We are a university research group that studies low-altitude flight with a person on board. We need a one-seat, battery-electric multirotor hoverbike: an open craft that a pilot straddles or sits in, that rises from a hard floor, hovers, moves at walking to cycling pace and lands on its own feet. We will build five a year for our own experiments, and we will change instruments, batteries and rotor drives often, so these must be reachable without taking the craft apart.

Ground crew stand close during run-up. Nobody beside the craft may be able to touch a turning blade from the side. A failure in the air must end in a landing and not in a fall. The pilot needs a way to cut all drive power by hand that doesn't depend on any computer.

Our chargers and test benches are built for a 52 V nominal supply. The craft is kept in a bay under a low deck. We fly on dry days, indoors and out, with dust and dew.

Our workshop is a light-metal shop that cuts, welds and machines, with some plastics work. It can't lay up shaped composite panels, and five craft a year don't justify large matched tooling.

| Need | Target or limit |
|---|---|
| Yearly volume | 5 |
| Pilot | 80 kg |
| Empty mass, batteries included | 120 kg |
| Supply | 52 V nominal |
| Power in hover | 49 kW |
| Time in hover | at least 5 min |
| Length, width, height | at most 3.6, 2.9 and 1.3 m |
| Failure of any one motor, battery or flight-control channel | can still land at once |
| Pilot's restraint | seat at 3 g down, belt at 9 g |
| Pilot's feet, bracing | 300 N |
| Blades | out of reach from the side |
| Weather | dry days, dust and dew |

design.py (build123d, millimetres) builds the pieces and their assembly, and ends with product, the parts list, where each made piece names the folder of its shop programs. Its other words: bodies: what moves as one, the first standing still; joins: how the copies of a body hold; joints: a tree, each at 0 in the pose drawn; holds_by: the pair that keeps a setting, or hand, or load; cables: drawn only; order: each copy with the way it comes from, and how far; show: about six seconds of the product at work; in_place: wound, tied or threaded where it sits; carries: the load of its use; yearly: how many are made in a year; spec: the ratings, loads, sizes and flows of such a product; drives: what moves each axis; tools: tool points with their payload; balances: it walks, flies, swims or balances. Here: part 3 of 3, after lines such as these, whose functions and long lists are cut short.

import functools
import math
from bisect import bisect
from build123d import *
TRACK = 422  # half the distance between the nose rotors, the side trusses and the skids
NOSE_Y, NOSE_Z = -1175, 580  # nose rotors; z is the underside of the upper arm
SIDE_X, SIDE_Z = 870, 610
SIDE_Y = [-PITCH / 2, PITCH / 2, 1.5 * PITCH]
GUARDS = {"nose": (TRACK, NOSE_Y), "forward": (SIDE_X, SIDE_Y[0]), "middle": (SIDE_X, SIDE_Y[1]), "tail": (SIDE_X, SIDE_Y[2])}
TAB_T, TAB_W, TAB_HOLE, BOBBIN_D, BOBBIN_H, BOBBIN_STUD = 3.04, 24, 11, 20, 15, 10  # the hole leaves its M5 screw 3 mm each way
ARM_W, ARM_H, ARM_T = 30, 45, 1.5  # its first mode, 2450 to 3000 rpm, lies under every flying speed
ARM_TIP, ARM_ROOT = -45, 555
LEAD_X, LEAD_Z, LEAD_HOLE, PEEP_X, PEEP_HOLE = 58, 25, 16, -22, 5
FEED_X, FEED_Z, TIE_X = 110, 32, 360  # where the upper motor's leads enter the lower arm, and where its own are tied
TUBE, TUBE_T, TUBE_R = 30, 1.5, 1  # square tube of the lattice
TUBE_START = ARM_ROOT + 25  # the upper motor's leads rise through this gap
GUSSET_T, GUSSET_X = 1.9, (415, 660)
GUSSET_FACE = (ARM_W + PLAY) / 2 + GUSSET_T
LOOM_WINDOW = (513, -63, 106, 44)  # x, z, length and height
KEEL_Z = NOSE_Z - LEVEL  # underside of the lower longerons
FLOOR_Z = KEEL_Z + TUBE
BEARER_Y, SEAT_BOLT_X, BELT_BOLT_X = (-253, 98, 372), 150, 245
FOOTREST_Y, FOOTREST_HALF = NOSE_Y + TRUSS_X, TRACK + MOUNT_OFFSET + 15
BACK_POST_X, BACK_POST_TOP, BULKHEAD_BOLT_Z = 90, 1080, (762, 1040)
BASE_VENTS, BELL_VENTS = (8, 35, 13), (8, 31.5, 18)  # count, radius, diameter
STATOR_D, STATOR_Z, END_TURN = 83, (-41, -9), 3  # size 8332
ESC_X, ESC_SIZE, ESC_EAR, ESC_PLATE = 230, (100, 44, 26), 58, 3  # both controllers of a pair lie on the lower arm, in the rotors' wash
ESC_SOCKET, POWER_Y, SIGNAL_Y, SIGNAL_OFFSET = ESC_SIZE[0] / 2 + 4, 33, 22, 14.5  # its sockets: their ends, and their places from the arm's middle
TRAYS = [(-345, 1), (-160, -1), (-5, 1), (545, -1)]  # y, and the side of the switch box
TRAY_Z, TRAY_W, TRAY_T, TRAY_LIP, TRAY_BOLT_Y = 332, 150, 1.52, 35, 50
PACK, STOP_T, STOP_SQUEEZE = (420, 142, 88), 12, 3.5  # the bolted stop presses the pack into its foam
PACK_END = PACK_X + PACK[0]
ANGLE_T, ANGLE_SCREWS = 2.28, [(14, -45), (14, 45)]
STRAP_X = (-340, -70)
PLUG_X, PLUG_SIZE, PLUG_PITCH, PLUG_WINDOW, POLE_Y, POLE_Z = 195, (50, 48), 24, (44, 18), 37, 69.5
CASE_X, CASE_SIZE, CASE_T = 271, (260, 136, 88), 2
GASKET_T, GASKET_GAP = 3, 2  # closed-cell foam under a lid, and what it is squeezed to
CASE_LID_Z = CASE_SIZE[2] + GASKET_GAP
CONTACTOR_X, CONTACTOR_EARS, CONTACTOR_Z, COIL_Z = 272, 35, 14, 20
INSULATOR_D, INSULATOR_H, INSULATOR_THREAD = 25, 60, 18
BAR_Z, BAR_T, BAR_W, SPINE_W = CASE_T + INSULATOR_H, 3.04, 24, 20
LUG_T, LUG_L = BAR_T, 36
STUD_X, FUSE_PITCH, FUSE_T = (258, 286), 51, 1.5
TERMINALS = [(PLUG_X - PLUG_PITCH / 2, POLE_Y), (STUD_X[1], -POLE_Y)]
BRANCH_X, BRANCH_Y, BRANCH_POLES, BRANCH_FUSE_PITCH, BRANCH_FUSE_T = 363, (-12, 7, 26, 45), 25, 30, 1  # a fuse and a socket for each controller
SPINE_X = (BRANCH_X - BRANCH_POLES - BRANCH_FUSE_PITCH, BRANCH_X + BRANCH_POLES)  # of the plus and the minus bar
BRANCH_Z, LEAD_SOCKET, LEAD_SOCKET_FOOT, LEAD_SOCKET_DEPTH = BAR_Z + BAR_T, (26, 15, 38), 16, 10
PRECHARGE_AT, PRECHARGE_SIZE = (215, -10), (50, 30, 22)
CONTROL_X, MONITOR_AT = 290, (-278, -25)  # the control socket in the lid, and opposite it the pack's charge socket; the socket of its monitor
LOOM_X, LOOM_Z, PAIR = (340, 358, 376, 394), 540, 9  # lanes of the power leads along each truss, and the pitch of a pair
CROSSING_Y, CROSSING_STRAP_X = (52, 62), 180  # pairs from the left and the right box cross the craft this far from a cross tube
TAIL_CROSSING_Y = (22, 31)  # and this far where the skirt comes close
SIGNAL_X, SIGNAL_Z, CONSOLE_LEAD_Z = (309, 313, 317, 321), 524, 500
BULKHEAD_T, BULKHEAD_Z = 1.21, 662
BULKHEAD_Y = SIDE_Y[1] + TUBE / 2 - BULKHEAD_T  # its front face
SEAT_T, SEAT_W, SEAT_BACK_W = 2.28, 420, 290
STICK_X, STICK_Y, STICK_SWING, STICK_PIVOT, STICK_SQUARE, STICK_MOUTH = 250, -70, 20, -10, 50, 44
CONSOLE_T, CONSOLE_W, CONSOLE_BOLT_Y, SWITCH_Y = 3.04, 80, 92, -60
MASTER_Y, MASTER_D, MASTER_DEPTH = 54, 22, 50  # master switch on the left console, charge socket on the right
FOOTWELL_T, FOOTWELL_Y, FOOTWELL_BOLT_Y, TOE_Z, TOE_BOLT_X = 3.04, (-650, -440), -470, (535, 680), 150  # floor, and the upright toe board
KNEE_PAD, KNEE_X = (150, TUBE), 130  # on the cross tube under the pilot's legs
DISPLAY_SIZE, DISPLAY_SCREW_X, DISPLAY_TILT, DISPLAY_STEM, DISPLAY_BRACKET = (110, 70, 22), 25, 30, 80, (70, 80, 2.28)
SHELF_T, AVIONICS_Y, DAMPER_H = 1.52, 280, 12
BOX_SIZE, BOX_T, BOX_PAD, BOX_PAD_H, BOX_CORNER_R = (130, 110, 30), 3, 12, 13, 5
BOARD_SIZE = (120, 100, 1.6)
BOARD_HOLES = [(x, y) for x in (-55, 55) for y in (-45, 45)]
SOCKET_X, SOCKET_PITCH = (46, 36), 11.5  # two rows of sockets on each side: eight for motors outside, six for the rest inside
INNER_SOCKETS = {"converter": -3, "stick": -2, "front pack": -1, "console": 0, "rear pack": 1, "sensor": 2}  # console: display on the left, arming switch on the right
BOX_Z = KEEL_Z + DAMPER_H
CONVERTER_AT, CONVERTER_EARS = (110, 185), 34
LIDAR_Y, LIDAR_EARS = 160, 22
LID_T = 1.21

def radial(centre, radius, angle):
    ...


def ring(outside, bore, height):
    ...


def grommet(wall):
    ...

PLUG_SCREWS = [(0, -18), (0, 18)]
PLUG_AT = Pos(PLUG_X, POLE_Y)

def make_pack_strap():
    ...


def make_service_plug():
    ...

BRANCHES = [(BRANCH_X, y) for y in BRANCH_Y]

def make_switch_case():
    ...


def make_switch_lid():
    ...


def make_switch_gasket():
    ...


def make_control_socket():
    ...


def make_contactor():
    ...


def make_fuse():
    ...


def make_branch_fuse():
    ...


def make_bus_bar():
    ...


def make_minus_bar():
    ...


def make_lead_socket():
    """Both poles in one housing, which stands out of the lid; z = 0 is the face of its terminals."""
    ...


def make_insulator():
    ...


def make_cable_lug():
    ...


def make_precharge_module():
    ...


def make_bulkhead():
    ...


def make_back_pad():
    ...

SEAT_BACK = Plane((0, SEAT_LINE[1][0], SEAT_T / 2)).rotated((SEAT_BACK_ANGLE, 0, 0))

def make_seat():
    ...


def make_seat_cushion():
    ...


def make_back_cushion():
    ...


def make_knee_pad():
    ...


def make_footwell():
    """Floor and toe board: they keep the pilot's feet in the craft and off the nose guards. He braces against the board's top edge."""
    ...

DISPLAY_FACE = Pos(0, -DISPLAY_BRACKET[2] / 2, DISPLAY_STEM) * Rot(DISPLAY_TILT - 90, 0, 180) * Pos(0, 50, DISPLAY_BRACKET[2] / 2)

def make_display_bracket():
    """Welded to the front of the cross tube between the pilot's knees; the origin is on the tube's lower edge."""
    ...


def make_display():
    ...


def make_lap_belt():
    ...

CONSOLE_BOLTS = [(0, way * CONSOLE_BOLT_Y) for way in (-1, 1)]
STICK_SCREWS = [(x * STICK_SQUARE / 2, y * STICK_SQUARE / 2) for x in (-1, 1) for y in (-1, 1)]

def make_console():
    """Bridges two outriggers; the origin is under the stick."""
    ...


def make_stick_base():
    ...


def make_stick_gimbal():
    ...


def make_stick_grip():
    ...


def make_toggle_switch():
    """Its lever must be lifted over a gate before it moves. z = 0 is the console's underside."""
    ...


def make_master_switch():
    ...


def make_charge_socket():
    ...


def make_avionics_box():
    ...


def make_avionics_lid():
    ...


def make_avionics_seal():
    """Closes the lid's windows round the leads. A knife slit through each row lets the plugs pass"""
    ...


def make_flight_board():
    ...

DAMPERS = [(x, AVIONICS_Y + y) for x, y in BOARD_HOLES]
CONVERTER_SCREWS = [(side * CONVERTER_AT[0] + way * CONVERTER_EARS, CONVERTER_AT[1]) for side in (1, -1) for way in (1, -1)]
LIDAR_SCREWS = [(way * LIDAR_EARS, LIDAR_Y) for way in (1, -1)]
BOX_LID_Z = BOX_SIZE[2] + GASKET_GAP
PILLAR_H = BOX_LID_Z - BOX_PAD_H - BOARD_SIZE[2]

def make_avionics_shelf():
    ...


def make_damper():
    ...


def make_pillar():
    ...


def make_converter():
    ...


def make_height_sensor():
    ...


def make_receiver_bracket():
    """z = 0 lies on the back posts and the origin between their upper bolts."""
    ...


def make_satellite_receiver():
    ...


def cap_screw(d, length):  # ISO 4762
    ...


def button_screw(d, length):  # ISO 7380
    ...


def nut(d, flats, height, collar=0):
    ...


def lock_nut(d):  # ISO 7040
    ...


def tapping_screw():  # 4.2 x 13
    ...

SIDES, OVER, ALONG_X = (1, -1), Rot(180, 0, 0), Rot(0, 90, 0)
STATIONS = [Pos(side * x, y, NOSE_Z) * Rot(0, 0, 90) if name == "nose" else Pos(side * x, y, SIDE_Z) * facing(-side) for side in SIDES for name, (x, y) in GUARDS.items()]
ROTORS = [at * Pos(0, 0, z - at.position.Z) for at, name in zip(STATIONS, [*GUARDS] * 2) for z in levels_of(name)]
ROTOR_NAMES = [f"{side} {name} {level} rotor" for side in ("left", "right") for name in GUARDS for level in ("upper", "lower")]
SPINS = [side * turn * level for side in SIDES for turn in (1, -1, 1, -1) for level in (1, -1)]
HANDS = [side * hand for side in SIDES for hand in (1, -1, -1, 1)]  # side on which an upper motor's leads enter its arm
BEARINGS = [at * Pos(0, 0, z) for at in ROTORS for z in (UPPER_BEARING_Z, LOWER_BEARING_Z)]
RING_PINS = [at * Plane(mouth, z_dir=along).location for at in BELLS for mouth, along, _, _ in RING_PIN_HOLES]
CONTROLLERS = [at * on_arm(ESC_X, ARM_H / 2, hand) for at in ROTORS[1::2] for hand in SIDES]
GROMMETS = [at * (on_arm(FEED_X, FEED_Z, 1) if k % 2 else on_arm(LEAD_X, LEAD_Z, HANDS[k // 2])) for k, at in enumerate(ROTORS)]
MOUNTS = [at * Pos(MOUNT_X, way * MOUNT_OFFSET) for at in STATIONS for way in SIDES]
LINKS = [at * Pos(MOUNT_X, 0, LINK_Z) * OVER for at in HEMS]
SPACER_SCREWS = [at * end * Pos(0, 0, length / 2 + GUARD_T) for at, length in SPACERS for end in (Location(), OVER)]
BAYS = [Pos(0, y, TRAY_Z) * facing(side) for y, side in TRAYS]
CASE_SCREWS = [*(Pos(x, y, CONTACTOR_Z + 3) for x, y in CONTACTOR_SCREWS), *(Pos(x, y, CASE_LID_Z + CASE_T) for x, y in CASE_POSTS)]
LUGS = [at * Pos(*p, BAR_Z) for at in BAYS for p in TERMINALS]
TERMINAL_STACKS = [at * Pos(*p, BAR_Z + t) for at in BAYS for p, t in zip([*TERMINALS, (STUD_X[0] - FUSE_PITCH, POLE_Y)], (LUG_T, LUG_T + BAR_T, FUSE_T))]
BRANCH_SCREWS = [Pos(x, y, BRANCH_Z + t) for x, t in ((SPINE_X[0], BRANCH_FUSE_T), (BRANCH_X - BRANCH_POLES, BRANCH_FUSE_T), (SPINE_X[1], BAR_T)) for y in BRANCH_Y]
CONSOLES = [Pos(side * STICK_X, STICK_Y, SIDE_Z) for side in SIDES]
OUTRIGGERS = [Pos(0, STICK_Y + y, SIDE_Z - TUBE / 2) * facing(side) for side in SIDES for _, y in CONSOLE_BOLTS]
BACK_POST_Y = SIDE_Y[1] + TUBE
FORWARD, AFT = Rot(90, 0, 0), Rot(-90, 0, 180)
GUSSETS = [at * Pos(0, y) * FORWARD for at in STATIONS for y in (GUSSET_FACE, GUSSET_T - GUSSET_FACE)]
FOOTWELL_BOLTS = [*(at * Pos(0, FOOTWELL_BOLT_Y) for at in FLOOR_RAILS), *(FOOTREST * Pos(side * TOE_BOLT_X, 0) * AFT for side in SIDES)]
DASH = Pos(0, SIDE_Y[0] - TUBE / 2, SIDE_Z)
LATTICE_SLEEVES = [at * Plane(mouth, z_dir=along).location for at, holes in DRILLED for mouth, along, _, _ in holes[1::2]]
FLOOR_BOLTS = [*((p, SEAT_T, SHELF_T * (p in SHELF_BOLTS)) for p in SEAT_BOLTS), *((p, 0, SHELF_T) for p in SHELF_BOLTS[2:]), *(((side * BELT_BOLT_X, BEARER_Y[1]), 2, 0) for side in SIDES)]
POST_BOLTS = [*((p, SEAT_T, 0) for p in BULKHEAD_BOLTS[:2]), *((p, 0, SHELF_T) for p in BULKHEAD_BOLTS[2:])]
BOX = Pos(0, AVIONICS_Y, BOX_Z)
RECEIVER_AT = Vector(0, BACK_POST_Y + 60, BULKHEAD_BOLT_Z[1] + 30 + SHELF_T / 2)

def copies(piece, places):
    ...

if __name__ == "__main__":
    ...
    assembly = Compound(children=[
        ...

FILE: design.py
        *copies(cap_screw(4, 12), [at * Pos(PACK_END + x, y, ANGLE_T) for at in BAYS for x, y in ANGLE_SCREWS]),  # Stop screw
        *copies(lock_nut(4), [at * Pos(PACK_END + x, y, -TRAY_T) * OVER for at in BAYS for x, y in ANGLE_SCREWS]),  # Stop nut
        *copies(make_pack_strap(), [at * Pos(x, 0) for at in BAYS for x in STRAP_X]),  # Pack strap
        *copies(make_service_plug(), [at * PLUG_AT * Pos(0, 0, CASE_T) for at in BAYS]),  # Service plug
        *copies(button_screw(4, 10), [at * PLUG_AT * Pos(x, y, -TRAY_T) * OVER for at in BAYS for x, y in PLUG_SCREWS]),  # Plug screw
        *copies(make_switch_case(), BAYS),  # Switch case
        *copies(grommet(CASE_T), [at * Pos(CASE_X - CASE_SIZE[0] / 2, y, POLE_Z) * ALONG_X * OVER for at in BAYS for _, y in TERMINALS]),  # Case grommet
        *copies(make_switch_lid(), [at * Pos(0, 0, CASE_LID_Z) for at in BAYS]),  # Switch lid
        *copies(make_switch_gasket(), [at * Pos(0, 0, CASE_LID_Z - GASKET_T) for at in BAYS]),  # Switch gasket
        *copies(make_control_socket(), [at * Pos(CONTROL_X, 0, CASE_LID_Z) for at in BAYS]),  # Control socket
        *copies(nut(12, 18, 6), [at * Pos(CONTROL_X, 0, CASE_LID_Z + CASE_T) for at in BAYS]),  # Socket nut
        *copies(tapping_screw(), [at * p for at in BAYS for p in CASE_SCREWS]),  # Case screw
        *copies(make_contactor(), [at * Pos(CONTACTOR_X, POLE_Y, CONTACTOR_Z) for at in BAYS]),  # Contactor
        *copies(make_fuse(), [at * Pos(STUD_X[0] - FUSE_PITCH / 2, POLE_Y, BAR_Z) for at in BAYS]),  # Fuse
        *copies(make_bus_bar(), [at * Pos(0, 0, BAR_Z) for at in BAYS]),  # Bus bar
        *copies(make_minus_bar(), [at * Pos(0, 0, BRANCH_Z) for at in BAYS]),  # Minus bar
        *copies(make_precharge_module(), [at * Pos(*PRECHARGE_AT, CASE_T) for at in BAYS]),  # Precharge module
        *copies(make_lead_socket(), [at * Pos(x, y, BRANCH_Z) for at in BAYS for x, y in BRANCHES]),  # Lead socket
        *copies(make_branch_fuse(), [at * Pos(SPINE_X[0] + BRANCH_FUSE_PITCH / 2, y, BRANCH_Z) for at in BAYS for y in BRANCH_Y]),  # Branch fuse
        *copies(cap_screw(5, 12), [at * p for at in BAYS for p in BRANCH_SCREWS]),  # Branch screw
        *copies(lock_nut(5), [at * Pos(SPINE_X[0], y, BAR_Z) * OVER for at in BAYS for y in BRANCH_Y]),  # Branch nut
        *copies(make_insulator(), [at * Pos(*TERMINALS[1], CASE_T) for at in BAYS]),  # Insulator
        *copies(button_screw(8, 16), [at * Pos(*TERMINALS[1], -TRAY_T) * OVER for at in BAYS]),  # Insulator screw
        *copies(make_cable_lug(), LUGS),  # Cable lug
        *copies(ring(18, 8.4, 2), TERMINAL_STACKS),  # Terminal washer
        *copies(cap_screw(8, 20), [at * Pos(0, 0, 2) for at in TERMINAL_STACKS]),  # Terminal screw
        *copies(lock_nut(8), [at * Pos(x, POLE_Y, BAR_Z + t) for at in BAYS for x, t in zip(STUD_X, (FUSE_T, BAR_T))]),  # Terminal nut

        Pos(0, 0, FLOOR_Z) * make_seat(),  # Seat-1
        Pos(0, 0, FLOOR_Z + SEAT_T) * make_seat_cushion(),  # Seat cushion-1
        Pos(0, 0, FLOOR_Z) * SEAT_BACK.offset(SEAT_T / 2).location * make_back_cushion(),  # Back cushion-1
        Pos(0, BEARER_Y[1], FLOOR_Z) * make_lap_belt(),  # Lap belt-1
        *copies(button_screw(8, 45), [Pos(*p, FLOOR_Z + t) for p, t, _ in FLOOR_BOLTS]),  # Floor bolt
        *copies(lock_nut(8), [Pos(*p, KEEL_Z - t) * OVER for p, _, t in FLOOR_BOLTS]),  # Floor nut
        Pos(0, 0, FLOOR_Z) * make_footwell(),  # Footwell-1
        *copies(button_screw(5, 45), [at * Pos(0, 0, TUBE / 2 + FOOTWELL_T) for at in FOOTWELL_BOLTS]),  # Footwell bolt
        *copies(lock_nut(5), [at * OVER * Pos(0, 0, TUBE / 2) for at in FOOTWELL_BOLTS]),  # Footwell nut
        *copies(make_knee_pad(), [Pos(side * KNEE_X, SIDE_Y[0], SIDE_Z + TUBE) for side in SIDES]),  # Knee pad
        DASH * make_display_bracket(),  # Display bracket-1
        DASH * DISPLAY_FACE * make_display(),  # Display-1
        *copies(button_screw(4, 10), [DASH * DISPLAY_FACE * OVER * Pos(side * DISPLAY_SCREW_X, 0, DISPLAY_BRACKET[2]) for side in SIDES]),  # Display screw
        Pos(0, BULKHEAD_Y + BULKHEAD_T) * FORWARD * make_bulkhead(),  # Bulkhead-1
        Pos(0, BULKHEAD_Y) * FORWARD * make_back_pad(),  # Back pad-1
        *copies(button_screw(5, 45), [Pos(x, BULKHEAD_Y - t, z) * FORWARD for (x, z), t, _ in POST_BOLTS]),  # Bulkhead bolt
        *copies(lock_nut(5), [Pos(x, BACK_POST_Y + TUBE / 2 + t, z) * AFT for (x, z), _, t in POST_BOLTS]),  # Bulkhead nut
        *copies(make_console(), CONSOLES),  # Console
        *copies(cap_screw(5, 45), [at * Pos(x, y, CONSOLE_T) for at in CONSOLES for x, y in CONSOLE_BOLTS]),  # Console bolt
        *copies(lock_nut(5), [at * Pos(x, y, -TUBE) * OVER for at in CONSOLES for x, y in CONSOLE_BOLTS]),  # Console nut
        *copies(make_stick_base(), CONSOLES),  # Stick base
        *copies(make_stick_gimbal(), [at * Pos(0, 0, STICK_PIVOT) for at in CONSOLES]),  # Stick gimbal
        *copies(make_stick_grip(), [at * Pos(0, 0, STICK_PIVOT) for at in CONSOLES]),  # Stick grip
        *copies(button_screw(4, 10), [at * Pos(x, y, CONSOLE_T) for at in CONSOLES for x, y in STICK_SCREWS]),  # Stick screw
        CONSOLES[0] * Pos(0, SWITCH_Y) * make_toggle_switch(),  # Stop switch-1
        CONSOLES[1] * Pos(0, SWITCH_Y) * make_toggle_switch(),  # Arming switch-1
        *copies(nut(12, 18, 6), [at * Pos(0, SWITCH_Y, CONSOLE_T) for at in CONSOLES]),  # Switch nut
        CONSOLES[0] * Pos(0, MASTER_Y) * make_master_switch(),  # Master switch-1
        CONSOLES[1] * Pos(0, MASTER_Y) * make_charge_socket(),  # Charge socket-1
        *copies(nut(MASTER_D, 27, 4), [at * Pos(0, MASTER_Y, CONSOLE_T) for at in CONSOLES]),  # Panel nut

        Pos(0, 0, KEEL_Z - SHELF_T) * make_avionics_shelf(),  # Avionics shelf-1
        *copies(make_damper(), [Pos(x, y, KEEL_Z) for x, y in DAMPERS]),  # Damper
        BOX * make_avionics_box(),  # Avionics box-1
        BOX * Pos(0, 0, BOX_PAD_H) * make_flight_board(),  # Flight board-1
        *copies(make_pillar(), [BOX * Pos(x, y, BOX_PAD_H + BOARD_SIZE[2]) for x, y in BOARD_HOLES]),  # Pillar
        BOX * Pos(0, 0, BOX_LID_Z - GASKET_T) * make_avionics_seal(),  # Avionics seal-1
        BOX * Pos(0, 0, BOX_LID_Z) * make_avionics_lid(),  # Avionics lid-1
        *copies(button_screw(3, 6), [BOX * Pos(x, y, BOX_LID_Z + LID_T) for x, y in BOARD_HOLES]),  # Lid screw
        *copies(make_converter(), [Pos(side * CONVERTER_AT[0], CONVERTER_AT[1], KEEL_Z) for side in SIDES]),  # Converter
        Pos(0, LIDAR_Y, KEEL_Z - SHELF_T) * make_height_sensor(),  # Height sensor-1
        *copies(button_screw(3, 6), [Pos(x, y, KEEL_Z - SHELF_T) * OVER for x, y in DAMPERS + CONVERTER_SCREWS] + [Pos(x, y, KEEL_Z) for x, y in LIDAR_SCREWS]),  # Shelf screw
        Pos(0, BACK_POST_Y + TUBE / 2, BULKHEAD_BOLT_Z[1]) * AFT * make_receiver_bracket(),  # Receiver bracket-1
        Pos(RECEIVER_AT) * make_satellite_receiver(),  # Satellite receiver-1
    ])


# ================================================================ wiring
def runs(corners):
    return [(b - a).normalized() for a, b in zip(corners, corners[1:])]


def lead(d, colour, *corners, at=Location()):
    """A cable in straight runs, with a bend of a little over three diameters at each corner."""
    corners = [(at * Pos(p)).position for p in corners]
    ways = runs(corners)
    points = [(corners[0], ways[0])]
    for corner, a, b in zip(corners[1:], ways, ways[1:]):
        reach = 3.05 * d * math.tan(math.radians(a.get_angle(b)) / 2)
        points += [(corner - a * reach, a), (corner + b * reach, b)] if reach > 1 else [(corner, (a + b).normalized())]
    points.append((corners[-1], ways[-1]))
    return {"d": d, "finish": f"{colour} rubber", "through": [["frame", [round(v, 2) for v in p], [round(v, 3) for v in way]] for p, way in points]}


def beside(corners, offset):
    """A way that runs parallel to the given one."""
    ways, out = runs(corners), []
    for corner, a, b in zip(corners, ways[:1] + ways, ways + ways[-1:]):
        offset -= a * offset.dot(a + b) / a.dot(a + b)
        out.append(corner + offset)
    return out


def phase_leads(k):
    """From the winding through a vent to the controller. Those of an upper motor run inside its arm, down between the gussets, and out again inside the lower arm."""
    vent, over, gap, socket = radial((0, 0), BASE_VENTS[1], 45), ARM_H - 9, ARM_ROOT + 14, ESC_X - ESC_SOCKET
    if k % 2:
        way = [(vent.X, -vent.Y, STATOR_Z[1] + END_TURN), (vent.X, -vent.Y, ARM_H / 2), (FEED_X, -POWER_Y, ARM_H / 2), (socket, -POWER_Y, ARM_H / 2)]
    else:
        hand, drop = HANDS[k // 2], ROTORS[k].position.Z - ROTORS[k + 1].position.Z
        upper = [(vent.X, vent.Y, STATOR_Z[1] + END_TURN), (vent.X, vent.Y, 12), (vent.X, 52, LEAD_Z), (LEAD_X, 52, LEAD_Z), (LEAD_X, -4, LEAD_Z), (TIE_X, 0, over), (gap, 0, over)]
        lower = [(gap, 0, over), (TIE_X, 0, over), (FEED_X, -4, FEED_Z), (FEED_X, POWER_Y, FEED_Z), (socket - 15, POWER_Y, ARM_H / 2), (socket, POWER_Y, ARM_H / 2)]
        way = [(x, hand * y, z) for x, y, z in upper] + [(x, y, z - drop) for x, y, z in lower]
    return [lead(4.5, "black", *beside([Vector(p) for p in way], radial((0, 0), 2.65, angle)), at=ROTORS[k]) for angle in (30, 150, 270)]


def sided(side, corners):
    return [Vector(side * x, y, z) for x, y, z in corners]


def socket_of(k, side, offset, y):
    """A socket on the inboard end of a controller, with x measured toward the given side."""
    return sided(side, [(CONTROLLERS[k] * Pos(ESC_SOCKET, offset, y - ARM_W / 2)).position])[0]


def approach(x, end, turn):
    """From a lane at x, down beside the gussets and out along the lower arm. In the nose it turns off at the station's x = turn, where the gussets have their windows."""
    if end.Y > FOOTREST_Y:
        return [(x, end.Y, LOOM_Z), (x, end.Y, end.Z), end]
    y, z, inside, edge = NOSE_Y + turn, NOSE_Z + LOOM_WINDOW[1] + 11, x - 12, NOSE_Y + GUSSET_X[1]
    return [(x, edge - 45, LOOM_Z), (inside, edge - 95, z), (inside, y, z), (end.X, y, z), (end.X, y, end.Z), end]


def fed_by(bay):
    """A pack feeds a nose and a forward rotor on its own side, and a middle and a tail rotor on the other; two of them turn each way."""
    right, lower = TRAYS[bay][1] < 0, bay in (1, 2)
    return [8 * (right != far) + 2 * station + (lower != far) for station, far in enumerate((False, False, True, True))]


def power_leads(bay):
    """A pair from each socket of one box to its controller. Those for the far side cross beside a lower cross tube."""
    (y, side), rear, leads = TRAYS[bay], bay // 2, []
    for station, (k, socket) in enumerate(zip(fed_by(bay), sorted(y + side * branch for branch in BRANCH_Y))):
        end = socket_of(k, side, 0, POWER_Y)
        x = LOOM_X[0 if station == 2 and y > end.Y else station % 2 * 2 + rear]
        way = [(BRANCH_X, socket, TRAY_Z + BRANCH_Z + LEAD_SOCKET[2] - LEAD_SOCKET_DEPTH), (BRANCH_X, socket, FLOOR_Z), (x, socket, LOOM_Z - 33), (x, socket, LOOM_Z)]
        if station < 2:
            way += approach(x, end, LOOM_WINDOW[0] - 13 + 25 * rear)
        else:
            across = SIDE_Y[station - 1] + (2 * rear - 1) * CROSSING_Y[side < 0]
            close = SIDE_Y[2] + (2 * rear - 1) * TAIL_CROSSING_Y[side < 0]
            waisted = [(SIDE_X - TUBE_START, across, end.Z), (SIDE_X - GUSSET_X[1], close, end.Z)] if station == 3 else []
            way += [(x, across, LOOM_Z), (x, across, end.Z), *waisted, *sided(-1, waisted[::-1]), (-LOOM_X[-1] - 4, across, end.Z), (-TRACK - TUBE / 2, end.Y, end.Z), end]
        leads += [lead(8, colour, *beside(sided(side, way), Vector(-side * pole * PAIR / 2, 0))) for pole, colour in zip(SIDES, ("red", "black"))]
    return leads


def into_board(row, place, x, z):
    """The end of a way on the left that comes along at x and z, and drops into a socket of the flight board."""
    y = AVIONICS_Y + place * SOCKET_PITCH
    return [(x, y, z), (SOCKET_X[row], y, z), (SOCKET_X[row], y, BOX_Z + BOX_PAD_H + BOARD_SIZE[2] + 4.3)]


def signal_lead(k):
    side, lane = SIDES[k // 8], min(k % 8, 7 - k % 8)
    out = approach(SIGNAL_X[lane], socket_of(k, side, SIGNAL_OFFSET, SIGNAL_Y), LOOM_WINDOW[0] - 39 + 6 * lane)
    return [lead(3, "grey", *sided(side, into_board(0, k % 8 - 3.5, SIGNAL_X[lane], LOOM_Z)[::-1] + out))]


def bay_leads(bay):
    """Inside one tray: from the pack to service plug and minus bar, and from the precharge module to control socket, coil, contactor studs and minus."""
    at, over, (x, y) = BAYS[bay], BAR_Z + 14, PRECHARGE_AT
    end, top, middle = x + PRECHARGE_SIZE[0] / 2, CASE_T + PRECHARGE_SIZE[2], CASE_T + PRECHARGE_SIZE[2] / 2
    return [*(lead(12, colour, (PACK_END + 6, pole, POLE_Z), (post - LUG_L, pole, POLE_Z), at=at) for (post, pole), colour in zip(TERMINALS, ("red", "black"))),
            lead(4, "grey", (end, y, middle), (CONTROL_X, y, middle), (CONTROL_X, 0, CASE_LID_Z - 10), at=at),
            lead(3, "grey", (end, y + 7, COIL_Z), (CONTACTOR_X, y + 7, COIL_Z), (CONTACTOR_X, POLE_Y - 28, COIL_Z), at=at),
            *(lead(2, "red", (x, lane, top), (x, lane, over), (stud, lane, over), (stud, POLE_Y - 4, over), at=at) for stud, lane in zip(STUD_X, (y + 8, y))),
            lead(2, "black", (x, y - 8, top), (x, y - 8, over), (STUD_X[1], y - 8, over), (STUD_X[1], 6.5 - POLE_Y, over), at=at)]


def console_leads(side):
    """From each box to the master switch on the left, or from each pack to the charge socket on the right. The far ones cross under the seat's back."""
    z, start, leads = CONSOLE_LEAD_Z + 4 * side, TRAY_Z + (CASE_LID_Z + 3 if side > 0 else PACK[2] + 4), []
    crossings = [[], [(-CONTROL_X - 15, 175)], [], [(-170, BACK_POST_Y + TUBE), (-170, 185)]]
    for (y, box), crossing, (dx, dy) in zip(TRAYS, crossings, ((3, -7), (-11, 0), (3, 7), (-4, 0))):
        end = (STICK_X + dx, STICK_Y + MASTER_Y + dy)
        plan = [(box * CONTROL_X, y), *crossing, *((end[0], across) for _, across in crossing[-1:]), end]
        leads.append(lead(6, "grey" if side > 0 else "orange", *sided(side, [(*plan[0], start), *((*p, z) for p in plan), (*end, SIDE_Z - MASTER_DEPTH)])))
    return leads


def control_leads(side):
    """To the flight board from the converter, stick, pack monitors, and display or arming switch of one side; and the converter's supply from the master switch."""
    (x, y), low, master, feed = CONVERTER_AT, KEEL_Z + 10, STICK_Y + MASTER_Y, STICK_X + 13 - 2 * side
    lane = {name: 6 * (place + 1) - MONITOR_AT[0] for name, place in INNER_SOCKETS.items()}
    home = lambda name, x=None: into_board(1, INNER_SOCKETS[name], x or lane[name], SIGNAL_Z)
    under, across = FLOOR_Z + 18, y + 4 - 4 * side
    supply = [(feed, master, SIDE_Z - MASTER_DEPTH), (feed, master, under), (feed, across, under), *sided(side, [(x + 70, across, under), (x + 70, y, low), (x + CONVERTER_EARS + 5, y, low)])]
    ways = [[(x, y + 22, low), into_board(1, INNER_SOCKETS["converter"], x, low)[0], *into_board(1, INNER_SOCKETS["converter"], x, SIGNAL_Z - 20)],
            [(lane["stick"], STICK_Y, z) for z in (SIDE_Z - 36, SIGNAL_Z)] + home("stick")]
    for name, pack in zip(("front pack", "rear pack"), (bay + box * MONITOR_AT[1] for bay, box in TRAYS if box != side)):
        rise = [(-MONITOR_AT[0], pack, TRAY_Z + PACK[2] + 4), (-MONITOR_AT[0], pack, FLOOR_Z), (lane[name], pack, SIGNAL_Z)]
        ways.append(rise + (home(name) if pack < AVIONICS_Y else [(160, BACK_POST_Y + TUBE, SIGNAL_Z), *home(name, 160)]))
    if side > 0:
        edge, aft = (DASH * DISPLAY_FACE * Pos(0, -DISPLAY_SIZE[1] / 2, DISPLAY_SIZE[2] / 2)).position, SIDE_Y[0] + GUSSET_FACE + 4
        console = [edge, (0, aft, SIDE_Z + 40), (0, aft, SIDE_Z + 5), (lane["console"], aft, SIDE_Z + 5)]
    else:
        console = [(a, STICK_Y + SWITCH_Y, z) for a, z in ((STICK_X + 12, SIDE_Z - 24), (STICK_X + 12, SIDE_Z - 44), (lane["console"], SIGNAL_Z + 20))]
    ways.append([*console, (*console[-1][:2], SIGNAL_Z), *home("console")])
    return [lead(4, "grey", *supply), *(lead(4, "grey", *sided(side, way)) for way in ways)]


def stop_lead():
    y, z = STICK_Y + SWITCH_Y, SIDE_Z - MASTER_DEPTH + 6
    return lead(6, "grey", (STICK_X, STICK_Y + MASTER_Y - 17, z), (STICK_X, y, z), (STICK_X, y, SIDE_Z - 24))


def sensor_leads():
    post = BACK_POST_X + TUBE / 2 + 3
    mast = [(31, RECEIVER_AT.Y, RECEIVER_AT.Z + 5), (post + 17, RECEIVER_AT.Y, RECEIVER_AT.Z + 5), (post, BACK_POST_Y, RECEIVER_AT.Z - 90), (post, BACK_POST_Y, SIGNAL_Z - 20)]
    return [lead(4, "grey", (0, LIDAR_Y, KEEL_Z - SHELF_T), (0, LIDAR_Y, SIGNAL_Z - 34), *into_board(1, INNER_SOCKETS["sensor"], 0, SIGNAL_Z - 34)),
            lead(4, "grey", *sided(-1, mast + into_board(1, INNER_SOCKETS["sensor"], post, SIGNAL_Z - 20)))]


# ================================================================ joins and order
ABOVE, BELOW, LEFT, RIGHT, AHEAD, ASTERN = (0, 0, 1), (0, 0, -1), (1, 0, 0), (-1, 0, 0), (0, -1, 0), (0, 1, 0)
WORDS = ("Left", "Right")
LONGERONS = ["Left lower longeron-1", "Right lower longeron-1", "Upper longeron-1", "Upper longeron-2"]


def one(name, k):
    return f"{name}-{k + 1}"


def some(name, count, k=0):
    """The k-th set of so many copies."""
    return [one(name, count * k + i) for i in range(count)]


def handed(names, signs, k):
    return one(names[signs[k] < 0], signs[:k].count(signs[k]))


def arm_of(k):
    return one("Lower arm", k // 2) if k % 2 else handed(("Left hand arm", "Right hand arm"), HANDS, k // 2)


def propeller_of(k):
    return handed(("Anticlockwise propeller", "Clockwise propeller"), SPINS, k)


def mount_of(station):
    return handed(("Nose mount", "Shell mount"), [1, -1, -1, -1] * 2, station)


def hoop_of(station):
    return handed(("Guard hoop", "Tail hoop"), [1, 1, 1, -1] * 2, station)


def guard_of(station):
    return f"{WORDS[station // 4]} {list(GUARDS)[station % 4]} guard-1"


def toward(way, at):
    return [round(v, 4) + 0 for v in (at * Pos(way)).position - at.position]


def put(names, way=ABOVE, travel=60, at=Location()):
    return {"put": [names] if isinstance(names, str) else names, "from": toward(way, at), "travel": travel}


def steer(names, *moves, at=Location()):
    return {"put": names, "path": [toward(move, at) for move in moves]}


def lattice_welds():
    """TIG fillets. The tubes are sized for the softened metal beside them."""
    pairs = [(post, one("Cross tube", k)) for post in some("Back post", 2) for k in (1, 4)] + [("Display bracket-1", "Cross tube-4")]
    pairs += [(rail, other) for name, far in (("Seat rail", "Seat bearer-1"), ("Floor rail", "Cross tube-1")) for rail in some(name, 3) for other in ("Bearer-1", far)]
    for k in range(2):
        skid, lower, upper, nose, gussets, pads = one("Skid", k), LONGERONS[k], LONGERONS[k + 2], some("Nose gusset", 2, k), some("Gusset", 6, k), some("Leg pad", 4, k)
        struts = [one("Front strut", k), one("Rear strut", k)]
        pairs += [(skid, other) for other in (*struts, "Skid rung-1")] + list(zip(pads, (skid, *struts, skid)))
        pairs += [(lower, other) for other in (*pads, *some("Bearer", 2), "Seat bearer-1")] + [(upper, other) for other in some("Outrigger", 2, k) + some("Mount tab", 8, k)[2:]]
        pairs += [(chord, other) for chord in (lower, upper) for other in some("Brace", 8, k) + nose + gussets]
        pairs += [(other, "Footrest-1") for other in nose + some("Mount tab", 8, k)[:2]]
        pairs += [(gusset, one("Cross tube", i // 2 + level)) for i, gusset in enumerate(gussets) for level in (0, 3)]
    return [[a, b, "weld"] for a, b in pairs]


def shell_bonds():
    """Methacrylate adhesive; the hoops lie in an elastic one, which lets the plastic grow in the sun."""
    # Edges are dressed to fit in the jig, and get a 10 mm fillet of the adhesive from inside, which is left undrawn
    pairs = [("Cowl-1", "Hood-1"), ("Cowl-1", "Nose skirt-1"), ("Left rear skirt-1", "Right rear skirt-1")]
    for k, side in enumerate(WORDS):
        nose, forward, middle, tail = (guard_of(4 * k + i) for i in range(4))
        front, rear = f"{side} front skirt-1", f"{side} rear skirt-1"
        for piece, others in (("Nose skirt-1", (nose, front)), (front, (nose, forward, middle, rear)), (rear, (middle, tail, "Seam strap-1")), ("Hood-1", (middle, tail, rear)),
                              (f"{side} waist deck-1", (nose, forward, front)), (f"{side} side deck-1", (forward, middle, front)), (f"{side} hood strap-1", ("Cowl-1", "Hood-1")),
                              (one("Waist strap", k), ("Cowl-1", f"{side} waist deck-1")), (one("Deck strap", k), ("Cowl-1", f"{side} side deck-1")),
                              ("Cowl-1", (nose, forward, middle, f"{side} waist deck-1", f"{side} side deck-1"))):
            pairs += [(piece, other) for other in others]
    return [[a, b, "glue"] for a, b in pairs + [(piece(k), guard_of(k)) for k in range(len(STATIONS)) for piece in (mount_of, hoop_of)]]


def motor_joins(k):  # the bearings' outer rings also lie in retaining compound, which holds them in a hot base
    base, shaft, bell = (one(f"Motor {name}", k) for name in ("base", "shaft", "bell"))
    return [[one("Stator", k), base, "glue"], [one("Magnet ring", k), bell, "glue"],  # heat-cured epoxy for 150 C
            *([piece, bell, "press"] for piece in (shaft, *some("Ring pin", 2, k))),
            *([piece, base, "press"] for piece in (one("Stator dowel", k), *some("Bearing outer ring", 2, k)))]


def bay_joins(k):
    tray = one("Tray", k)
    return [[one("End stop", k), tray, "glue"], [one("Precharge module", k), one("Switch case", k), "glue"], [one("Switch gasket", k), one("Switch lid", k), "glue"],
            *([strap, other, "tie"] for strap in some("Pack strap", 2, k) for other in (tray, one("Battery pack", k)))]


def lattice_steps():
    nose = some("Nose gusset", 4)
    return [{"put": ["Skid-2"]}, put("Skid rung-1", LEFT), put("Skid-1", LEFT), put(some("Front strut", 2) + some("Rear strut", 2)), put(some("Leg pad", 8)), put(LONGERONS[:2]),
            put([*some("Bearer", 2), "Seat bearer-1"]), put(some("Seat rail", 3) + some("Floor rail", 3)),
            put(some("Brace", 16)), put(some("Gusset", 12)), put(LONGERONS[2:], ASTERN, 1900), put(some("Cross tube", 3), travel=220), put(some("Cross tube", 3, 1)),
            put(nose[::2], RIGHT), put(nose[1::2], LEFT), put("Footrest-1", LEFT, 980), put(some("Back post", 2), ASTERN), put(some("Outrigger", 4) + some("Mount tab", len(MOUNTS))),
            put("Display bracket-1", AHEAD), put(some("Bearer sleeve", 4) + some("Seat sleeve", 4)), *(put(one("Lattice sleeve", k), BELOW, 35, at) for k, at in enumerate(LATTICE_SLEEVES)),
            *(put(one("Window liner", k), (BELOW, ABOVE)[k % 2], 30, at) for k, at in enumerate(GUSSETS))]


def rotor_steps(k):
    """Motor, arm and propeller are built on the bench, and the arm slides in between its gussets. The upper bearing is pressed in by both its rings."""
    at, side = ROTORS[k], GROMMETS[k]
    upper, lower = ([one("Bearing inner ring", i), one("Bearing outer ring", i)] for i in (2 * k, 2 * k + 1))
    return [
        {"group": f"bell {k + 1}", "steps": [
            {"put": [one("Motor bell", k)]}, put(one("Motor shaft", k)), put(one("Magnet ring", k)), *(put(one("Ring pin", i), BELOW, 20, RING_PINS[i]) for i in (2 * k, 2 * k + 1))]},
        {"group": f"arm {k + 1}", "steps": [
            {"put": [one("Motor base", k)]}, put(lower, BELOW), put(one("Bearing spacer", k)), put(upper), put(one("Stator dowel", k), BELOW), put(one("Stator", k), BELOW),
            put(f"@bell {k + 1}", BELOW), put(one("Shaft washer", k)), put(one("Shaft screw", k)),
            put(arm_of(k)), put(some("Motor screw", 4, k)), put(one("Grommet", k), at=side), put(some("Arm sleeve", 2, k), at=side), *(controller_steps(k // 2) if k % 2 else []),
            put(propeller_of(k), BELOW), put(one("Propeller cap", k), BELOW), put([*some("Propeller screw", 4, k), one("Nose screw", k)], BELOW)]},
        put(f"@arm {k + 1}", RIGHT, 170, at), *(steer(some(name, 2, k), (0, 50 * hand, 0), (-125, 0, 0), (0, 25 * hand, 0), (-125, 0, 0), at=at) for name, hand in zip(("Root bolt", "Root nut"), SIDES))]


def controller_steps(station):
    pair = (2 * station, 2 * station + 1)
    return [*(put(one("Speed controller", k), at=CONTROLLERS[k]) for k in pair), *(put(some(name, 2, station), at=CONTROLLERS[k]) for name, k in zip(("Controller screw", "Controller nut"), pair))]


def bay_steps(k):
    """A tray is built on the bench. It goes in and comes out from below, also with the shell on."""
    at, screws, branch_screws = BAYS[k], some("Case screw", len(CASE_SCREWS), k), some("Branch screw", len(BRANCH_SCREWS), k)
    return [
        {"group": f"bar {k + 1}", "steps": [{"put": [one("Bus bar", k)]}, put(some("Branch fuse", 4, k)), put(branch_screws[:4]), put(some("Branch nut", 4, k), BELOW)]},
        {"group": f"lid {k + 1}", "steps": [{"put": [one("Switch lid", k)]}, put(one("Switch gasket", k), BELOW), put(one("Control socket", k), BELOW), put(one("Socket nut", k))]},
        {"group": f"bay {k + 1}", "steps": [
            {"put": [one("Tray", k)]}, put(one("Switch case", k), travel=130), put(some("Case grommet", 2, k), RIGHT, at=at),
            put([one("Insulator", k), one("Service plug", k)], travel=130), put([one("Insulator screw", k), *some("Plug screw", 2, k)], BELOW),
            put([one("Precharge module", k), one("Contactor", k)], travel=130), put(screws[:2], travel=130), put([one("Fuse", k), *some("Cable lug", 2, k), *some("Lead socket", 4, k)]),
            put(f"@bar {k + 1}"), put(one("Minus bar", k)), put(branch_screws[4:]), put(some("Terminal washer", 3, k)), put(some("Terminal screw", 3, k)), put(some("Terminal nut", 2, k)),
            put(f"@lid {k + 1}"), put(screws[2:]), put(one("End stop", k), travel=130), steer([one("Battery pack", k)], (10, 0, 0), (0, 0, 130), at=at),
            steer([one("Pack stop", k)], (6.5, 0, 0), (0, 0, 130), at=at), put(some("Stop screw", 2, k), travel=130), put(some("Stop nut", 2, k), BELOW), {"put": some("Pack strap", 2, k), "in_place": "wound"}]},
        put(f"@bay {k + 1}", BELOW, 130), put(some("Tray shim", 2, k), BELOW, 130),
        *(step for i, side in ((k, 1), (k + len(BAYS), -1)) for step in (steer(some("Tray bolt", 2, i), (-50 * side, 0, 0), (0, 0, 70)), put(some("Tray nut", 2, i), (side, 0, 0), 15)))]


def console_steps(k):
    return [
        {"group": f"console {k + 1}", "steps": [
            {"put": [one("Console", k)]}, put([one(f"Stick {name}", k) for name in ("base", "gimbal", "grip")], BELOW, 150), put(some("Stick screw", 4, k)),
            put((["Stop switch-1", "Master switch-1"], ["Arming switch-1", "Charge socket-1"])[k], BELOW), put([one("Switch nut", k), one("Panel nut", k)])]},
        put(f"@console {k + 1}"), put(some("Console bolt", 2, k)), put(some("Console nut", 2, k), BELOW, 15), put(some("Tube plug", 2, k), (RIGHT, LEFT)[k], 20)]


def avionics_steps():
    screws = some("Shelf screw", 10)
    return [
        {"group": "avionics", "steps": [
            {"put": ["Avionics box-1"]}, put("Flight board-1"), put(some("Pillar", 4)), put("Avionics seal-1"), put("Avionics lid-1"), put(some("Lid screw", 4)), put(some("Damper", 4), BELOW),
            put("Avionics shelf-1", BELOW), put(some("Converter", 2)), put(screws[:8], BELOW), put("Height sensor-1", BELOW), put(screws[8:])]},
        put("@avionics", BELOW), put(some("Floor bolt", 2, 2)), put(some("Floor nut", 2, 2), BELOW, 20)]


def cockpit_steps():
    return [put("Bulkhead-1", AHEAD), put("Receiver bracket-1", ASTERN), put(some("Bulkhead bolt", 2, 1), AHEAD), put(some("Bulkhead nut", 2, 1), ASTERN, 20), put("Satellite receiver-1"),
            steer(["Seat-1"], (0, -4, 2), (0, 0, 700)), put(some("Floor bolt", 4)), put(some("Floor nut", 4), BELOW, 20), put(some("Bulkhead bolt", 2), AHEAD), put(some("Bulkhead nut", 2), ASTERN, 20),
            put("Back pad-1", AHEAD), put("Seat cushion-1"), put("Back cushion-1", at=SEAT_BACK.location), put("Lap belt-1"), put(some("Floor bolt", 2, 3)), put(some("Floor nut", 2, 3), BELOW, 20),
            steer(["Footwell-1"], (0, 0, 140), (0, -500, 0)), *(put(one(name, k), way, 50, at) for name, way in (("Footwell bolt", ABOVE), ("Footwell nut", BELOW)) for k, at in enumerate(FOOTWELL_BOLTS)),
            put(some("Knee pad", 2)), put("Display-1", at=DISPLAY_FACE), put(some("Display screw", 2), BELOW, 20, DISPLAY_FACE)]


def shell_steps():
    """The shell is bonded in a jig, lowered over the finished craft, set to even tip gaps, and screwed on from below."""
    stations, count = range(len(STATIONS)), len(MOUNTS)
    steps = [{"put": ["Cowl-1"]}, put("Hood-1", ASTERN), put([f"{side} hood strap-1" for side in WORDS], BELOW), put([guard_of(k) for k in stations], BELOW, 400), put([hoop_of(k) for k in stations], BELOW)]
    steps += [put("Nose skirt-1", BELOW, 400), *(put(f"{side} {name} skirt-1", BELOW, 400) for name in ("front", "rear") for side in WORDS)]
    steps += [put([f"{side} {name} deck-1" for name in ("waist", "side") for side in WORDS], travel=150), put(["Seam strap-1"] + some("Deck strap", 2) + some("Waist strap", 2), BELOW, 330),
              put(["Nose spacer-1", *some("Waist spacer", 2), *some("Side spacer", 4)], BELOW, 330), *(put(one("Spacer screw", k), travel=20, at=at) for k, at in enumerate(SPACER_SCREWS)),
              *(put(f"@mount {k + 1}", BELOW, 330) for k in stations)]
    return [*({"group": f"mount {k + 1}", "steps": [{"put": [mount_of(k)]}, put(some("Mount insert", 2, k) + some("Link insert", 2, k), BELOW, 20), put(some("Bobbin", 2, k), BELOW, 20)]} for k in stations),
            {"group": "shell", "steps": steps}, put("@shell", travel=800), *(steer(some("Mount washer", 2, k), (0, 0, -130), (-5, 0, 0), (0, 0, -130), at=at) for k, at in enumerate(STATIONS)),
            put(some("Mount screw", count), BELOW, 260), put(some("Slot link", len(LINKS)), BELOW), put(some("Link screw", count), BELOW)]


def made(material, finish, *names):
    return {name: {"folder": name.lower().replace(" ", "_"), "material": material, "finish": finish} for name in names}


def bought(what, material, finish, grams, *threads):
    return {"bought": what, "material": material, "finish": finish, "grams": grams, **({"threads": list(threads)} if threads else {})}


def thread(d, pitch, place, start, end, male=False):
    return {"male": male, "d": d, "pitch": pitch, "from": [*place, start], "to": [*place, end]}


def each(function, count):
    return [item for k in range(count) for item in function(k)]


# Nuts have nylon inserts. Screws in tapped holes, and the switch nuts, get thread locker, which is listed as no join
STANDARD = {
    "ISO4762 M4x12": ["Stop screw"], "ISO4762 M4x25": ["Propeller screw"], "ISO4762 M4x45": ["Controller screw"], "ISO4762 M5x10": ["Motor screw", "Mount screw"], "ISO4762 M5x12": ["Branch screw"],
    "ISO4762 M5x45": ["Tray bolt", "Console bolt"], "ISO4762 M8x20": ["Terminal screw"], "ISO4762 M8x45": ["Root bolt"],
    "ISO7380 M3x6": ["Lid screw", "Shelf screw"], "ISO7380 M4x10": ["Plug screw", "Stick screw", "Display screw"], "ISO7380 M5x10": ["Shaft screw", "Nose screw", "Link screw"],
    "ISO7380 M5x45": ["Footwell bolt", "Bulkhead bolt"], "ISO7380 M8x16": ["Insulator screw"], "ISO7380 M8x45": ["Floor bolt"], "TAPPING 4.2x13": ["Case screw", "Spacer screw"],
    "ISO10511 M4": ["Controller nut", "Stop nut"], "ISO7040 M5": ["Tray nut", "Bulkhead nut", "Console nut", "Footwell nut", "Branch nut"], "ISO7040 M8": ["Root nut", "Terminal nut", "Floor nut"],
    "ISO4035 M12x0.75": ["Switch nut", "Socket nut"], "INSERT M5x10": ["Mount insert", "Link insert"], "ISO2338 3x16": ["Stator dowel"], "BEARING 6901": ["Bearing inner ring", "Bearing outer ring"],
}
JOYSTICK = "two-axis Hall joystick 5 V, two channels, with spring return"
STICKS = [(f"{side} stick", names, at * Pos(0, 0, STICK_PIVOT)) for side, names, at in zip(("left", "right"), (("thrust", "yaw"), ("pitch", "roll")), CONSOLES)]
FLIGHT = [(lambda at, spin: 1, {}, 1), (lambda at, spin: 3, {"thrust": STICK_SWING}, 1.2), (lambda at, spin: 2 + (at.Y > 0), {"pitch": STICK_SWING}, 1),
          (lambda at, spin: 2 + (at.X < 0), {"roll": STICK_SWING}, 1), (lambda at, spin: 2 + (spin < 0), {"yaw": STICK_SWING}, 1), (lambda at, spin: 2, {}, 1)]


def show():
    angles, steps = [0] * len(ROTORS), []
    for turns, sticks, seconds in FLIGHT:
        angles = [angle + 360 * spin * turns(at.position, spin) for angle, at, spin in zip(angles, ROTORS, SPINS)]
        steps.append({"move": {**dict(zip(ROTOR_NAMES, angles)), **dict.fromkeys(("thrust", "yaw", "pitch", "roll"), 0), **sticks}, "seconds": seconds, "steady": True})
    return steps


product = {
    "name": "Crewed multirotor hoverbike",
    "yearly": 5,
    "pieces": {
        **made("cast polyurethane", "#b0a380 paint", "Cowl", "Hood"),
        **made("ABS", "#b0a380 paint", "Nose skirt", *(f"{side} {name}" for side in WORDS for name in ("waist deck", "side deck", "front skirt", "rear skirt", *(f"{g} guard" for g in GUARDS)))),
        **made("ABS", "dark grey plastic", "Seam strap", "Deck strap", "Waist strap"),
        **made("PA12", "dark grey plastic", "Shell mount", "Nose mount", "Nose spacer", "Waist spacer", "Side spacer", "Left hood strap", "Right hood strap", "Switch case"),  # the case in a flame-retardant grade
        **made("aluminium 6061-T6", "aluminium", "Skid", "Front strut", "Rear strut", "Skid rung", "Leg pad", "Left lower longeron", "Right lower longeron", "Upper longeron", "Brace", "Bearer", "Seat bearer",
               "Seat rail", "Floor rail", "Outrigger", "Cross tube", "Gusset", "Nose gusset", "Footrest", "Back post", "Mount tab", "Slot link", "Guard hoop", "Tail hoop", "Console", "Left hand arm",
               "Right hand arm", "Lower arm", "Arm sleeve", "Bearer sleeve", "Seat sleeve", "Lattice sleeve", "Motor base", "Motor bell", "Bearing spacer", "Propeller cap", "Avionics box"),
        **made("stainless steel 420", "stainless steel", "Motor shaft"),

        **made("aluminium 5052-H32", "aluminium", "Tray", "Tray shim", "Pack stop", "Seat", "Display bracket", "Bulkhead", "Avionics shelf", "Avionics lid", "Receiver bracket"),
        **made("aluminium 5052-H32", "black paint", "Footwell"),
        **made("foam", "black foam", "End stop", "Seat cushion", "Back cushion", "Back pad", "Knee pad", "Switch gasket", "Avionics seal"),
        **made("ABS V0", "dark grey plastic", "Switch lid"),
        **made("copper", "copper", "Bus bar", "Minus bar"),
        **made("FR4", "green plastic", "Flight board"),
        **{name: {"bought": size} for size, names in STANDARD.items() for name in names},
        "Shaft washer": bought("wide washer 5.3 x 15 x 1.2", "stainless steel 304", "stainless steel", 1.5),
        "Mount washer": bought("wide washer 5.3 x 20 x 1.5", "stainless steel 304", "stainless steel", 3.5),
        "Bobbin": bought("rubber bobbin mount 20 x 15, M5 male and female", "rubber", "black rubber", 14, thread(5, 0.8, (0, 0), 0, 7), thread(5, 0.8, (0, 0), BOBBIN_H, BOBBIN_H + BOBBIN_STUD, True)),
        "Ring pin": bought("slotted roll pin ISO 8752 2 x 4", "steel", "blackened steel", 0.1),
        "Grommet": bought("grommet 12 x 16 for a 1.5 mm wall", "rubber", "light grey rubber", 1),
        "Case grommet": bought("grommet 12 x 16 for a 2 mm wall", "rubber", "black rubber", 1),
        "Tube plug": bought("ribbed end plug for square tube 30 x 1.5", "LDPE", "black plastic", 5),
        "Window liner": bought("edge protector strip for 2 mm sheet, cut to length", "rubber", "black rubber", 4),
        "Lead tie": bought("hook-and-loop cable strap 10 mm", "fabric", "black fabric", 1),
        **dict.fromkeys(("Crossing strap", "Tail strap"), bought("hook-and-loop cable strap 10 mm, long", "fabric", "black fabric", 2)),
        "Loom strap": bought("hook-and-loop cable strap 20 mm", "fabric", "black fabric", 4),
        "Stator": bought("frameless outrunner stator 8332, wound, 24 slots, 120 rpm/V, 52 V 5900 W, 6800 W peak", "copper", "copper", 990),
        "Magnet ring": bought("frameless outrunner rotor ring with 28 neodymium magnets, lip 90 f7", "steel", "black paint", 250),
        "Anticlockwise propeller": bought("carbon propeller 30 x 13 inch, anticlockwise", "carbon fibre", "black plastic", 160),
        "Clockwise propeller": bought("carbon propeller 30 x 13 inch, clockwise", "carbon fibre", "black plastic", 160),
        "Speed controller": bought("sensorless brushless motor driver (ESC) 80 V 150 A, potted IP67, with isolated PWM and CAN inputs", "aluminium", "black anodised aluminium", 220),
        "Battery pack": bought("lithium battery pack 14S 52 V 28 Ah 25C, with protection monitor (BMS), switched and fused charge port and thermistors", "lithium cells", "dark blue plastic", 9000),
        "Pack strap": bought("webbing strap 25 mm with cam buckle", "fabric", "black fabric", 40),
        "Service plug": bought("service disconnect plug 100 V 500 A", "PA6", "orange plastic", 200, *(thread(4, 0.7, p, 0, 10) for p in PLUG_SCREWS),
                               *(thread(8, 1.25, (way * PLUG_PITCH / 2, 0), INSULATOR_H, INSULATOR_H - INSULATOR_THREAD) for way in SIDES)),
        "Contactor": bought("sealed DC contactor 500 A, coil 48 V 2 W", "PA6", "black plastic", 400, *(thread(8, 1.25, (x - CONTACTOR_X, 0), BAR_Z - CONTACTOR_Z, BAR_Z - CONTACTOR_Z + 16, True) for x in STUD_X)),
        "Fuse": bought("bolt-down fuse 80 V 500 A, fast, sand-filled, breaking capacity 10 kA", "copper", "tin", 40),
        "Branch fuse": bought("bolt-down MIDI fuse 70 V 125 A", "copper", "tin", 5),
        "Precharge module": bought("potted precharge module 60 V with relay, 22 ohm PTC, delayed coil output and 3 A fuse", "PA6", "black plastic", 50),
        "Control socket": bought("keyed panel socket M12, 3 poles, 60 V 4 A", "brass", "nickel", 12, thread(12, 0.75, (0, 0), 0, 11, True)),
        "Insulator": bought("polyester standoff insulator 25 x 60, M8 at both ends", "PBT-GF30", "dark red plastic", 65,
                            thread(8, 1.25, (0, 0), 0, INSULATOR_THREAD), thread(8, 1.25, (0, 0), INSULATOR_H, INSULATOR_H - INSULATOR_THREAD)),
        "Cable lug": bought("crimp lug 50 mm2 for M8", "copper", "tin", 22),
        "Terminal washer": bought("conical lock washer DIN 6796 for M8, drawn flat", "steel", "zinc steel", 3),
        "Lead socket": bought("keyed latching two-pole power socket 150 A with M5 terminals", "PA6", "orange plastic", 55, *(thread(5, 0.8, (way * BRANCH_POLES, 0), 0, -13) for way in SIDES)),
        "Lap belt": bought("lap belt 48 mm with buckle and bolt-on ends", "fabric", "black fabric", 320),
        "Stick base": bought(JOYSTICK, "PA6", "black plastic", 140, *(thread(4, 0.7, p, 0, -10) for p in STICK_SCREWS)),
        "Stick gimbal": bought(JOYSTICK, "PA6", "black plastic", 10),
        "Stick grip": bought(JOYSTICK, "PA6", "black plastic", 90),
        **{name: bought("four-pole locking-lever toggle switch 60 V 3 A", "steel", finish, 50, thread(12, 0.75, (0, 0), 0, 11, True)) for name, finish in (("Stop switch", "red paint"), ("Arming switch", "chrome"))},
        "Master switch": bought("four-pole key switch 60 V 3 A for a 22 mm hole", "steel", "chrome", 90, thread(MASTER_D, 1, (0, 0), 0, 12, True)),
        "Charge socket": bought("keyed panel socket, 8 poles, 60 V 15 A, with cap", "PA6", "black plastic", 50, thread(MASTER_D, 1, (0, 0), 0, 12, True)),
        "Panel nut": bought("panel nut M22 x 1", "brass", "nickel", 8, thread(MASTER_D, 1, (0, 0), 0, 4)),
        "Display": bought("sealed CAN display 5 V 1.5 W with warning lamp and sounder", "ABS", "black plastic", 160, *(thread(4, 0.7, (way * DISPLAY_SCREW_X, 0), 0, 10) for way in SIDES)),
        "Damper": bought("rubber damper 12 x 12, M3 male and female", "rubber", "black rubber", 3, thread(3, 0.5, (0, 0), 0, 6), thread(3, 0.5, (0, 0), DAMPER_H, DAMPER_H + 6, True)),
        "Pillar": bought("hexagon pillar M3, male and female", "brass", "nickel", 3, thread(3, 0.5, (0, 0), 0, -7, True), thread(3, 0.5, (0, 0), PILLAR_H, PILLAR_H - 7)),
        "Converter": bought("isolated DC converter 36-75 V to 12 V 30 W with fused lead", "aluminium", "black anodised aluminium", 120, *(thread(3, 0.5, (way * CONVERTER_EARS, 0), 0, 7) for way in SIDES)),
        "Height sensor": bought("laser range sensor 5 V 0.7 W", "ABS", "black plastic", 22, *(thread(3, 0.5, (way * LIDAR_EARS, 0), 0, -7) for way in SIDES)),
        "Satellite receiver": bought("GNSS receiver with compass 5 V 0.5 W", "ABS", "black plastic", 45),
    },
    "bodies": {
        "frame": ["Left lower longeron-1"],
        **{name: [*(one(piece, k) for piece in ("Motor bell", "Motor shaft", "Magnet ring", "Bearing spacer", "Shaft washer", "Shaft screw", "Propeller cap", "Nose screw")), propeller_of(k),
                  *some("Bearing inner ring", 2, k), *some("Ring pin", 2, k), *some("Propeller screw", 4, k)] for k, name in enumerate(ROTOR_NAMES)},
        **{f"{stick} {part}": [one(f"Stick {part}", k)] for k, (stick, _, _) in enumerate(STICKS) for part in ("gimbal", "grip")},
    },
    "joins": [
        *lattice_welds(), *shell_bonds(), *each(motor_joins, len(ROTORS)), *each(bay_joins, len(BAYS)),
        *([one(name, k), mount_of(k // 2), "press"] for name in ("Mount insert", "Link insert") for k in range(len(MOUNTS))),  # knurled, and set in hot
        *([one("Tube plug", k), one("Outrigger", k), "press"] for k in range(len(OUTRIGGERS))),  # held by ribs that are left undrawn
        *([one("Lead tie", k), one("Lower arm", k), "tie"] for k in range(len(STATIONS))), *([one("Loom strap", k), LONGERONS[2 + k // 4], "tie"] for k in range(8)),
        *([strap, one("Cross tube", k), "tie"] for k, name in enumerate(("Crossing strap", "Tail strap"), 1) for strap in some(name, 2)),
        ["Avionics seal-1", "Avionics lid-1", "glue"], *([pad, "Cross tube-4", "glue"] for pad in some("Knee pad", 2)),
        # Self-adhesive hook-and-loop tape, so that the cushions peel off the bolts under them
        ["Seat cushion-1", "Seat-1", "glue"], ["Back cushion-1", "Seat-1", "glue"], ["Back pad-1", "Bulkhead-1", "glue"], ["Satellite receiver-1", "Receiver bracket-1", "glue"],
    ],
    "joints": [
        *({"name": name, "type": "hinge", "on": "frame", "moves": name, "at": list(at.position), "axis": [0, 0, 1]} for name, at in zip(ROTOR_NAMES, BEARINGS[1::2])),
        # The joysticks' own springs centre them when the hand lets go
        *({"name": name, "type": "hinge", "on": on, "moves": f"{stick} {part}", "at": list(at.position), "axis": list(axis), "range": [-STICK_SWING, STICK_SWING], "holds_by": "hand"}
          for stick, names, at in STICKS for name, on, part, axis in zip(names, ("frame", f"{stick} gimbal"), ("gimbal", "grip"), (LEFT, ASTERN))),
    ],
    # The stator sets the rated torque; the peak is what the packs' voltage and the controllers allow. The craft can land without any one motor or pack.
    "drives": [{"joint": name, "by": [one("Stator", k), one("Magnet ring", k)], "rated": 10, "peak": 11, "speed": 5250 * 6} for k, name in enumerate(ROTOR_NAMES)],
    # Rails: 52 V from each of four packs, 235 A in hover, 450 A at rated torque and 525 A for seconds, through service plug, 500 A fuse and contactor to two bus bars (50 mm2 leads).
    #   52 V 3 A from the fuse in each box's precharge module, on a three-core lead to that box's own pole of the master switch. With the key out, nothing draws on a pack.
    #   12 V 2.5 A from each of two converters behind two of those poles. Each lane of the flight board takes both through diodes and fuses, and makes its own 3.3 V 0.5 A,
    #   which stays on the board, and its own 5 V 1 A for what lies outside.
    #   Charging: 15 A on a pair from the charge socket to each pack's own charge port, which its monitor fuses and switches off. The service plugs are for the workshop.
    # Motors: each has its own 150 A controller, with three 8 mm2 PTFE leads, two 16 mm2 leads from a 125 A fuse in a box, and a screened four-core lead from the flight board.
    #   A controller follows lane A's pulses, and lane B's CAN bus when they stop or when that lane calls it over. It senses the rotor by its back voltage, so there are no encoders, and brakes electrically.
    # Contactors: each coil hangs on its own pack, through its own poles of master switch and stop switch and its precharge module; no processor can open one.
    #   The stop switch drops coils and precharge relays alike, so the controllers go dead. Arming switch: a logic input of each lane.
    # Pack monitors: a lead each to lane A's CAN bus. Display: fed and told by both lanes; it shows charge, time left, faults and the armed state, and sounds at 30% charge.
    # Sticks: each axis has a channel for each lane, fed with 5 V; a broken wire reads out of range. Height sensor and satellite receiver: 5 V, and a serial line that both lanes hear.
    # Leads end in keyed, latching plugs at packs, boxes, controllers and board; the plugs, the ring tongues and the ties of the thin leads are left undrawn
    "cables": [*each(phase_leads, len(ROTORS)), *each(signal_lead, len(ROTORS)), *each(power_leads, len(BAYS)), *each(bay_leads, len(BAYS)),
               *(cable for side in SIDES for cable in control_leads(side) + console_leads(side)), stop_lead(), *sensor_leads()],
    # Cables are laid as their tray or arm is built, and the loom before its straps; the steps leave them out
    "order": [
        *lattice_steps(), *each(rotor_steps, len(ROTORS)), *avionics_steps(), *cockpit_steps(),
        *each(bay_steps, len(BAYS)), *each(console_steps, len(CONSOLES)), {"put": some("Lead tie", len(STATIONS)) + some("Loom strap", 8) + some("Crossing strap", 2) + some("Tail strap", 2), "in_place": "wound"}, *shell_steps(),
    ],
    "show": show(),
    "balances": True,
    "tools": [{"on": "Seat-1", "at": [0, 0, FLOOR_Z + SEAT_T], "payload_kg": 80}],
    "carries": [{"on": ["Seat-1"], "newtons": 1000}],
    "spec": {"grams": 120000, "volts": 52, "watts": 49000},
}
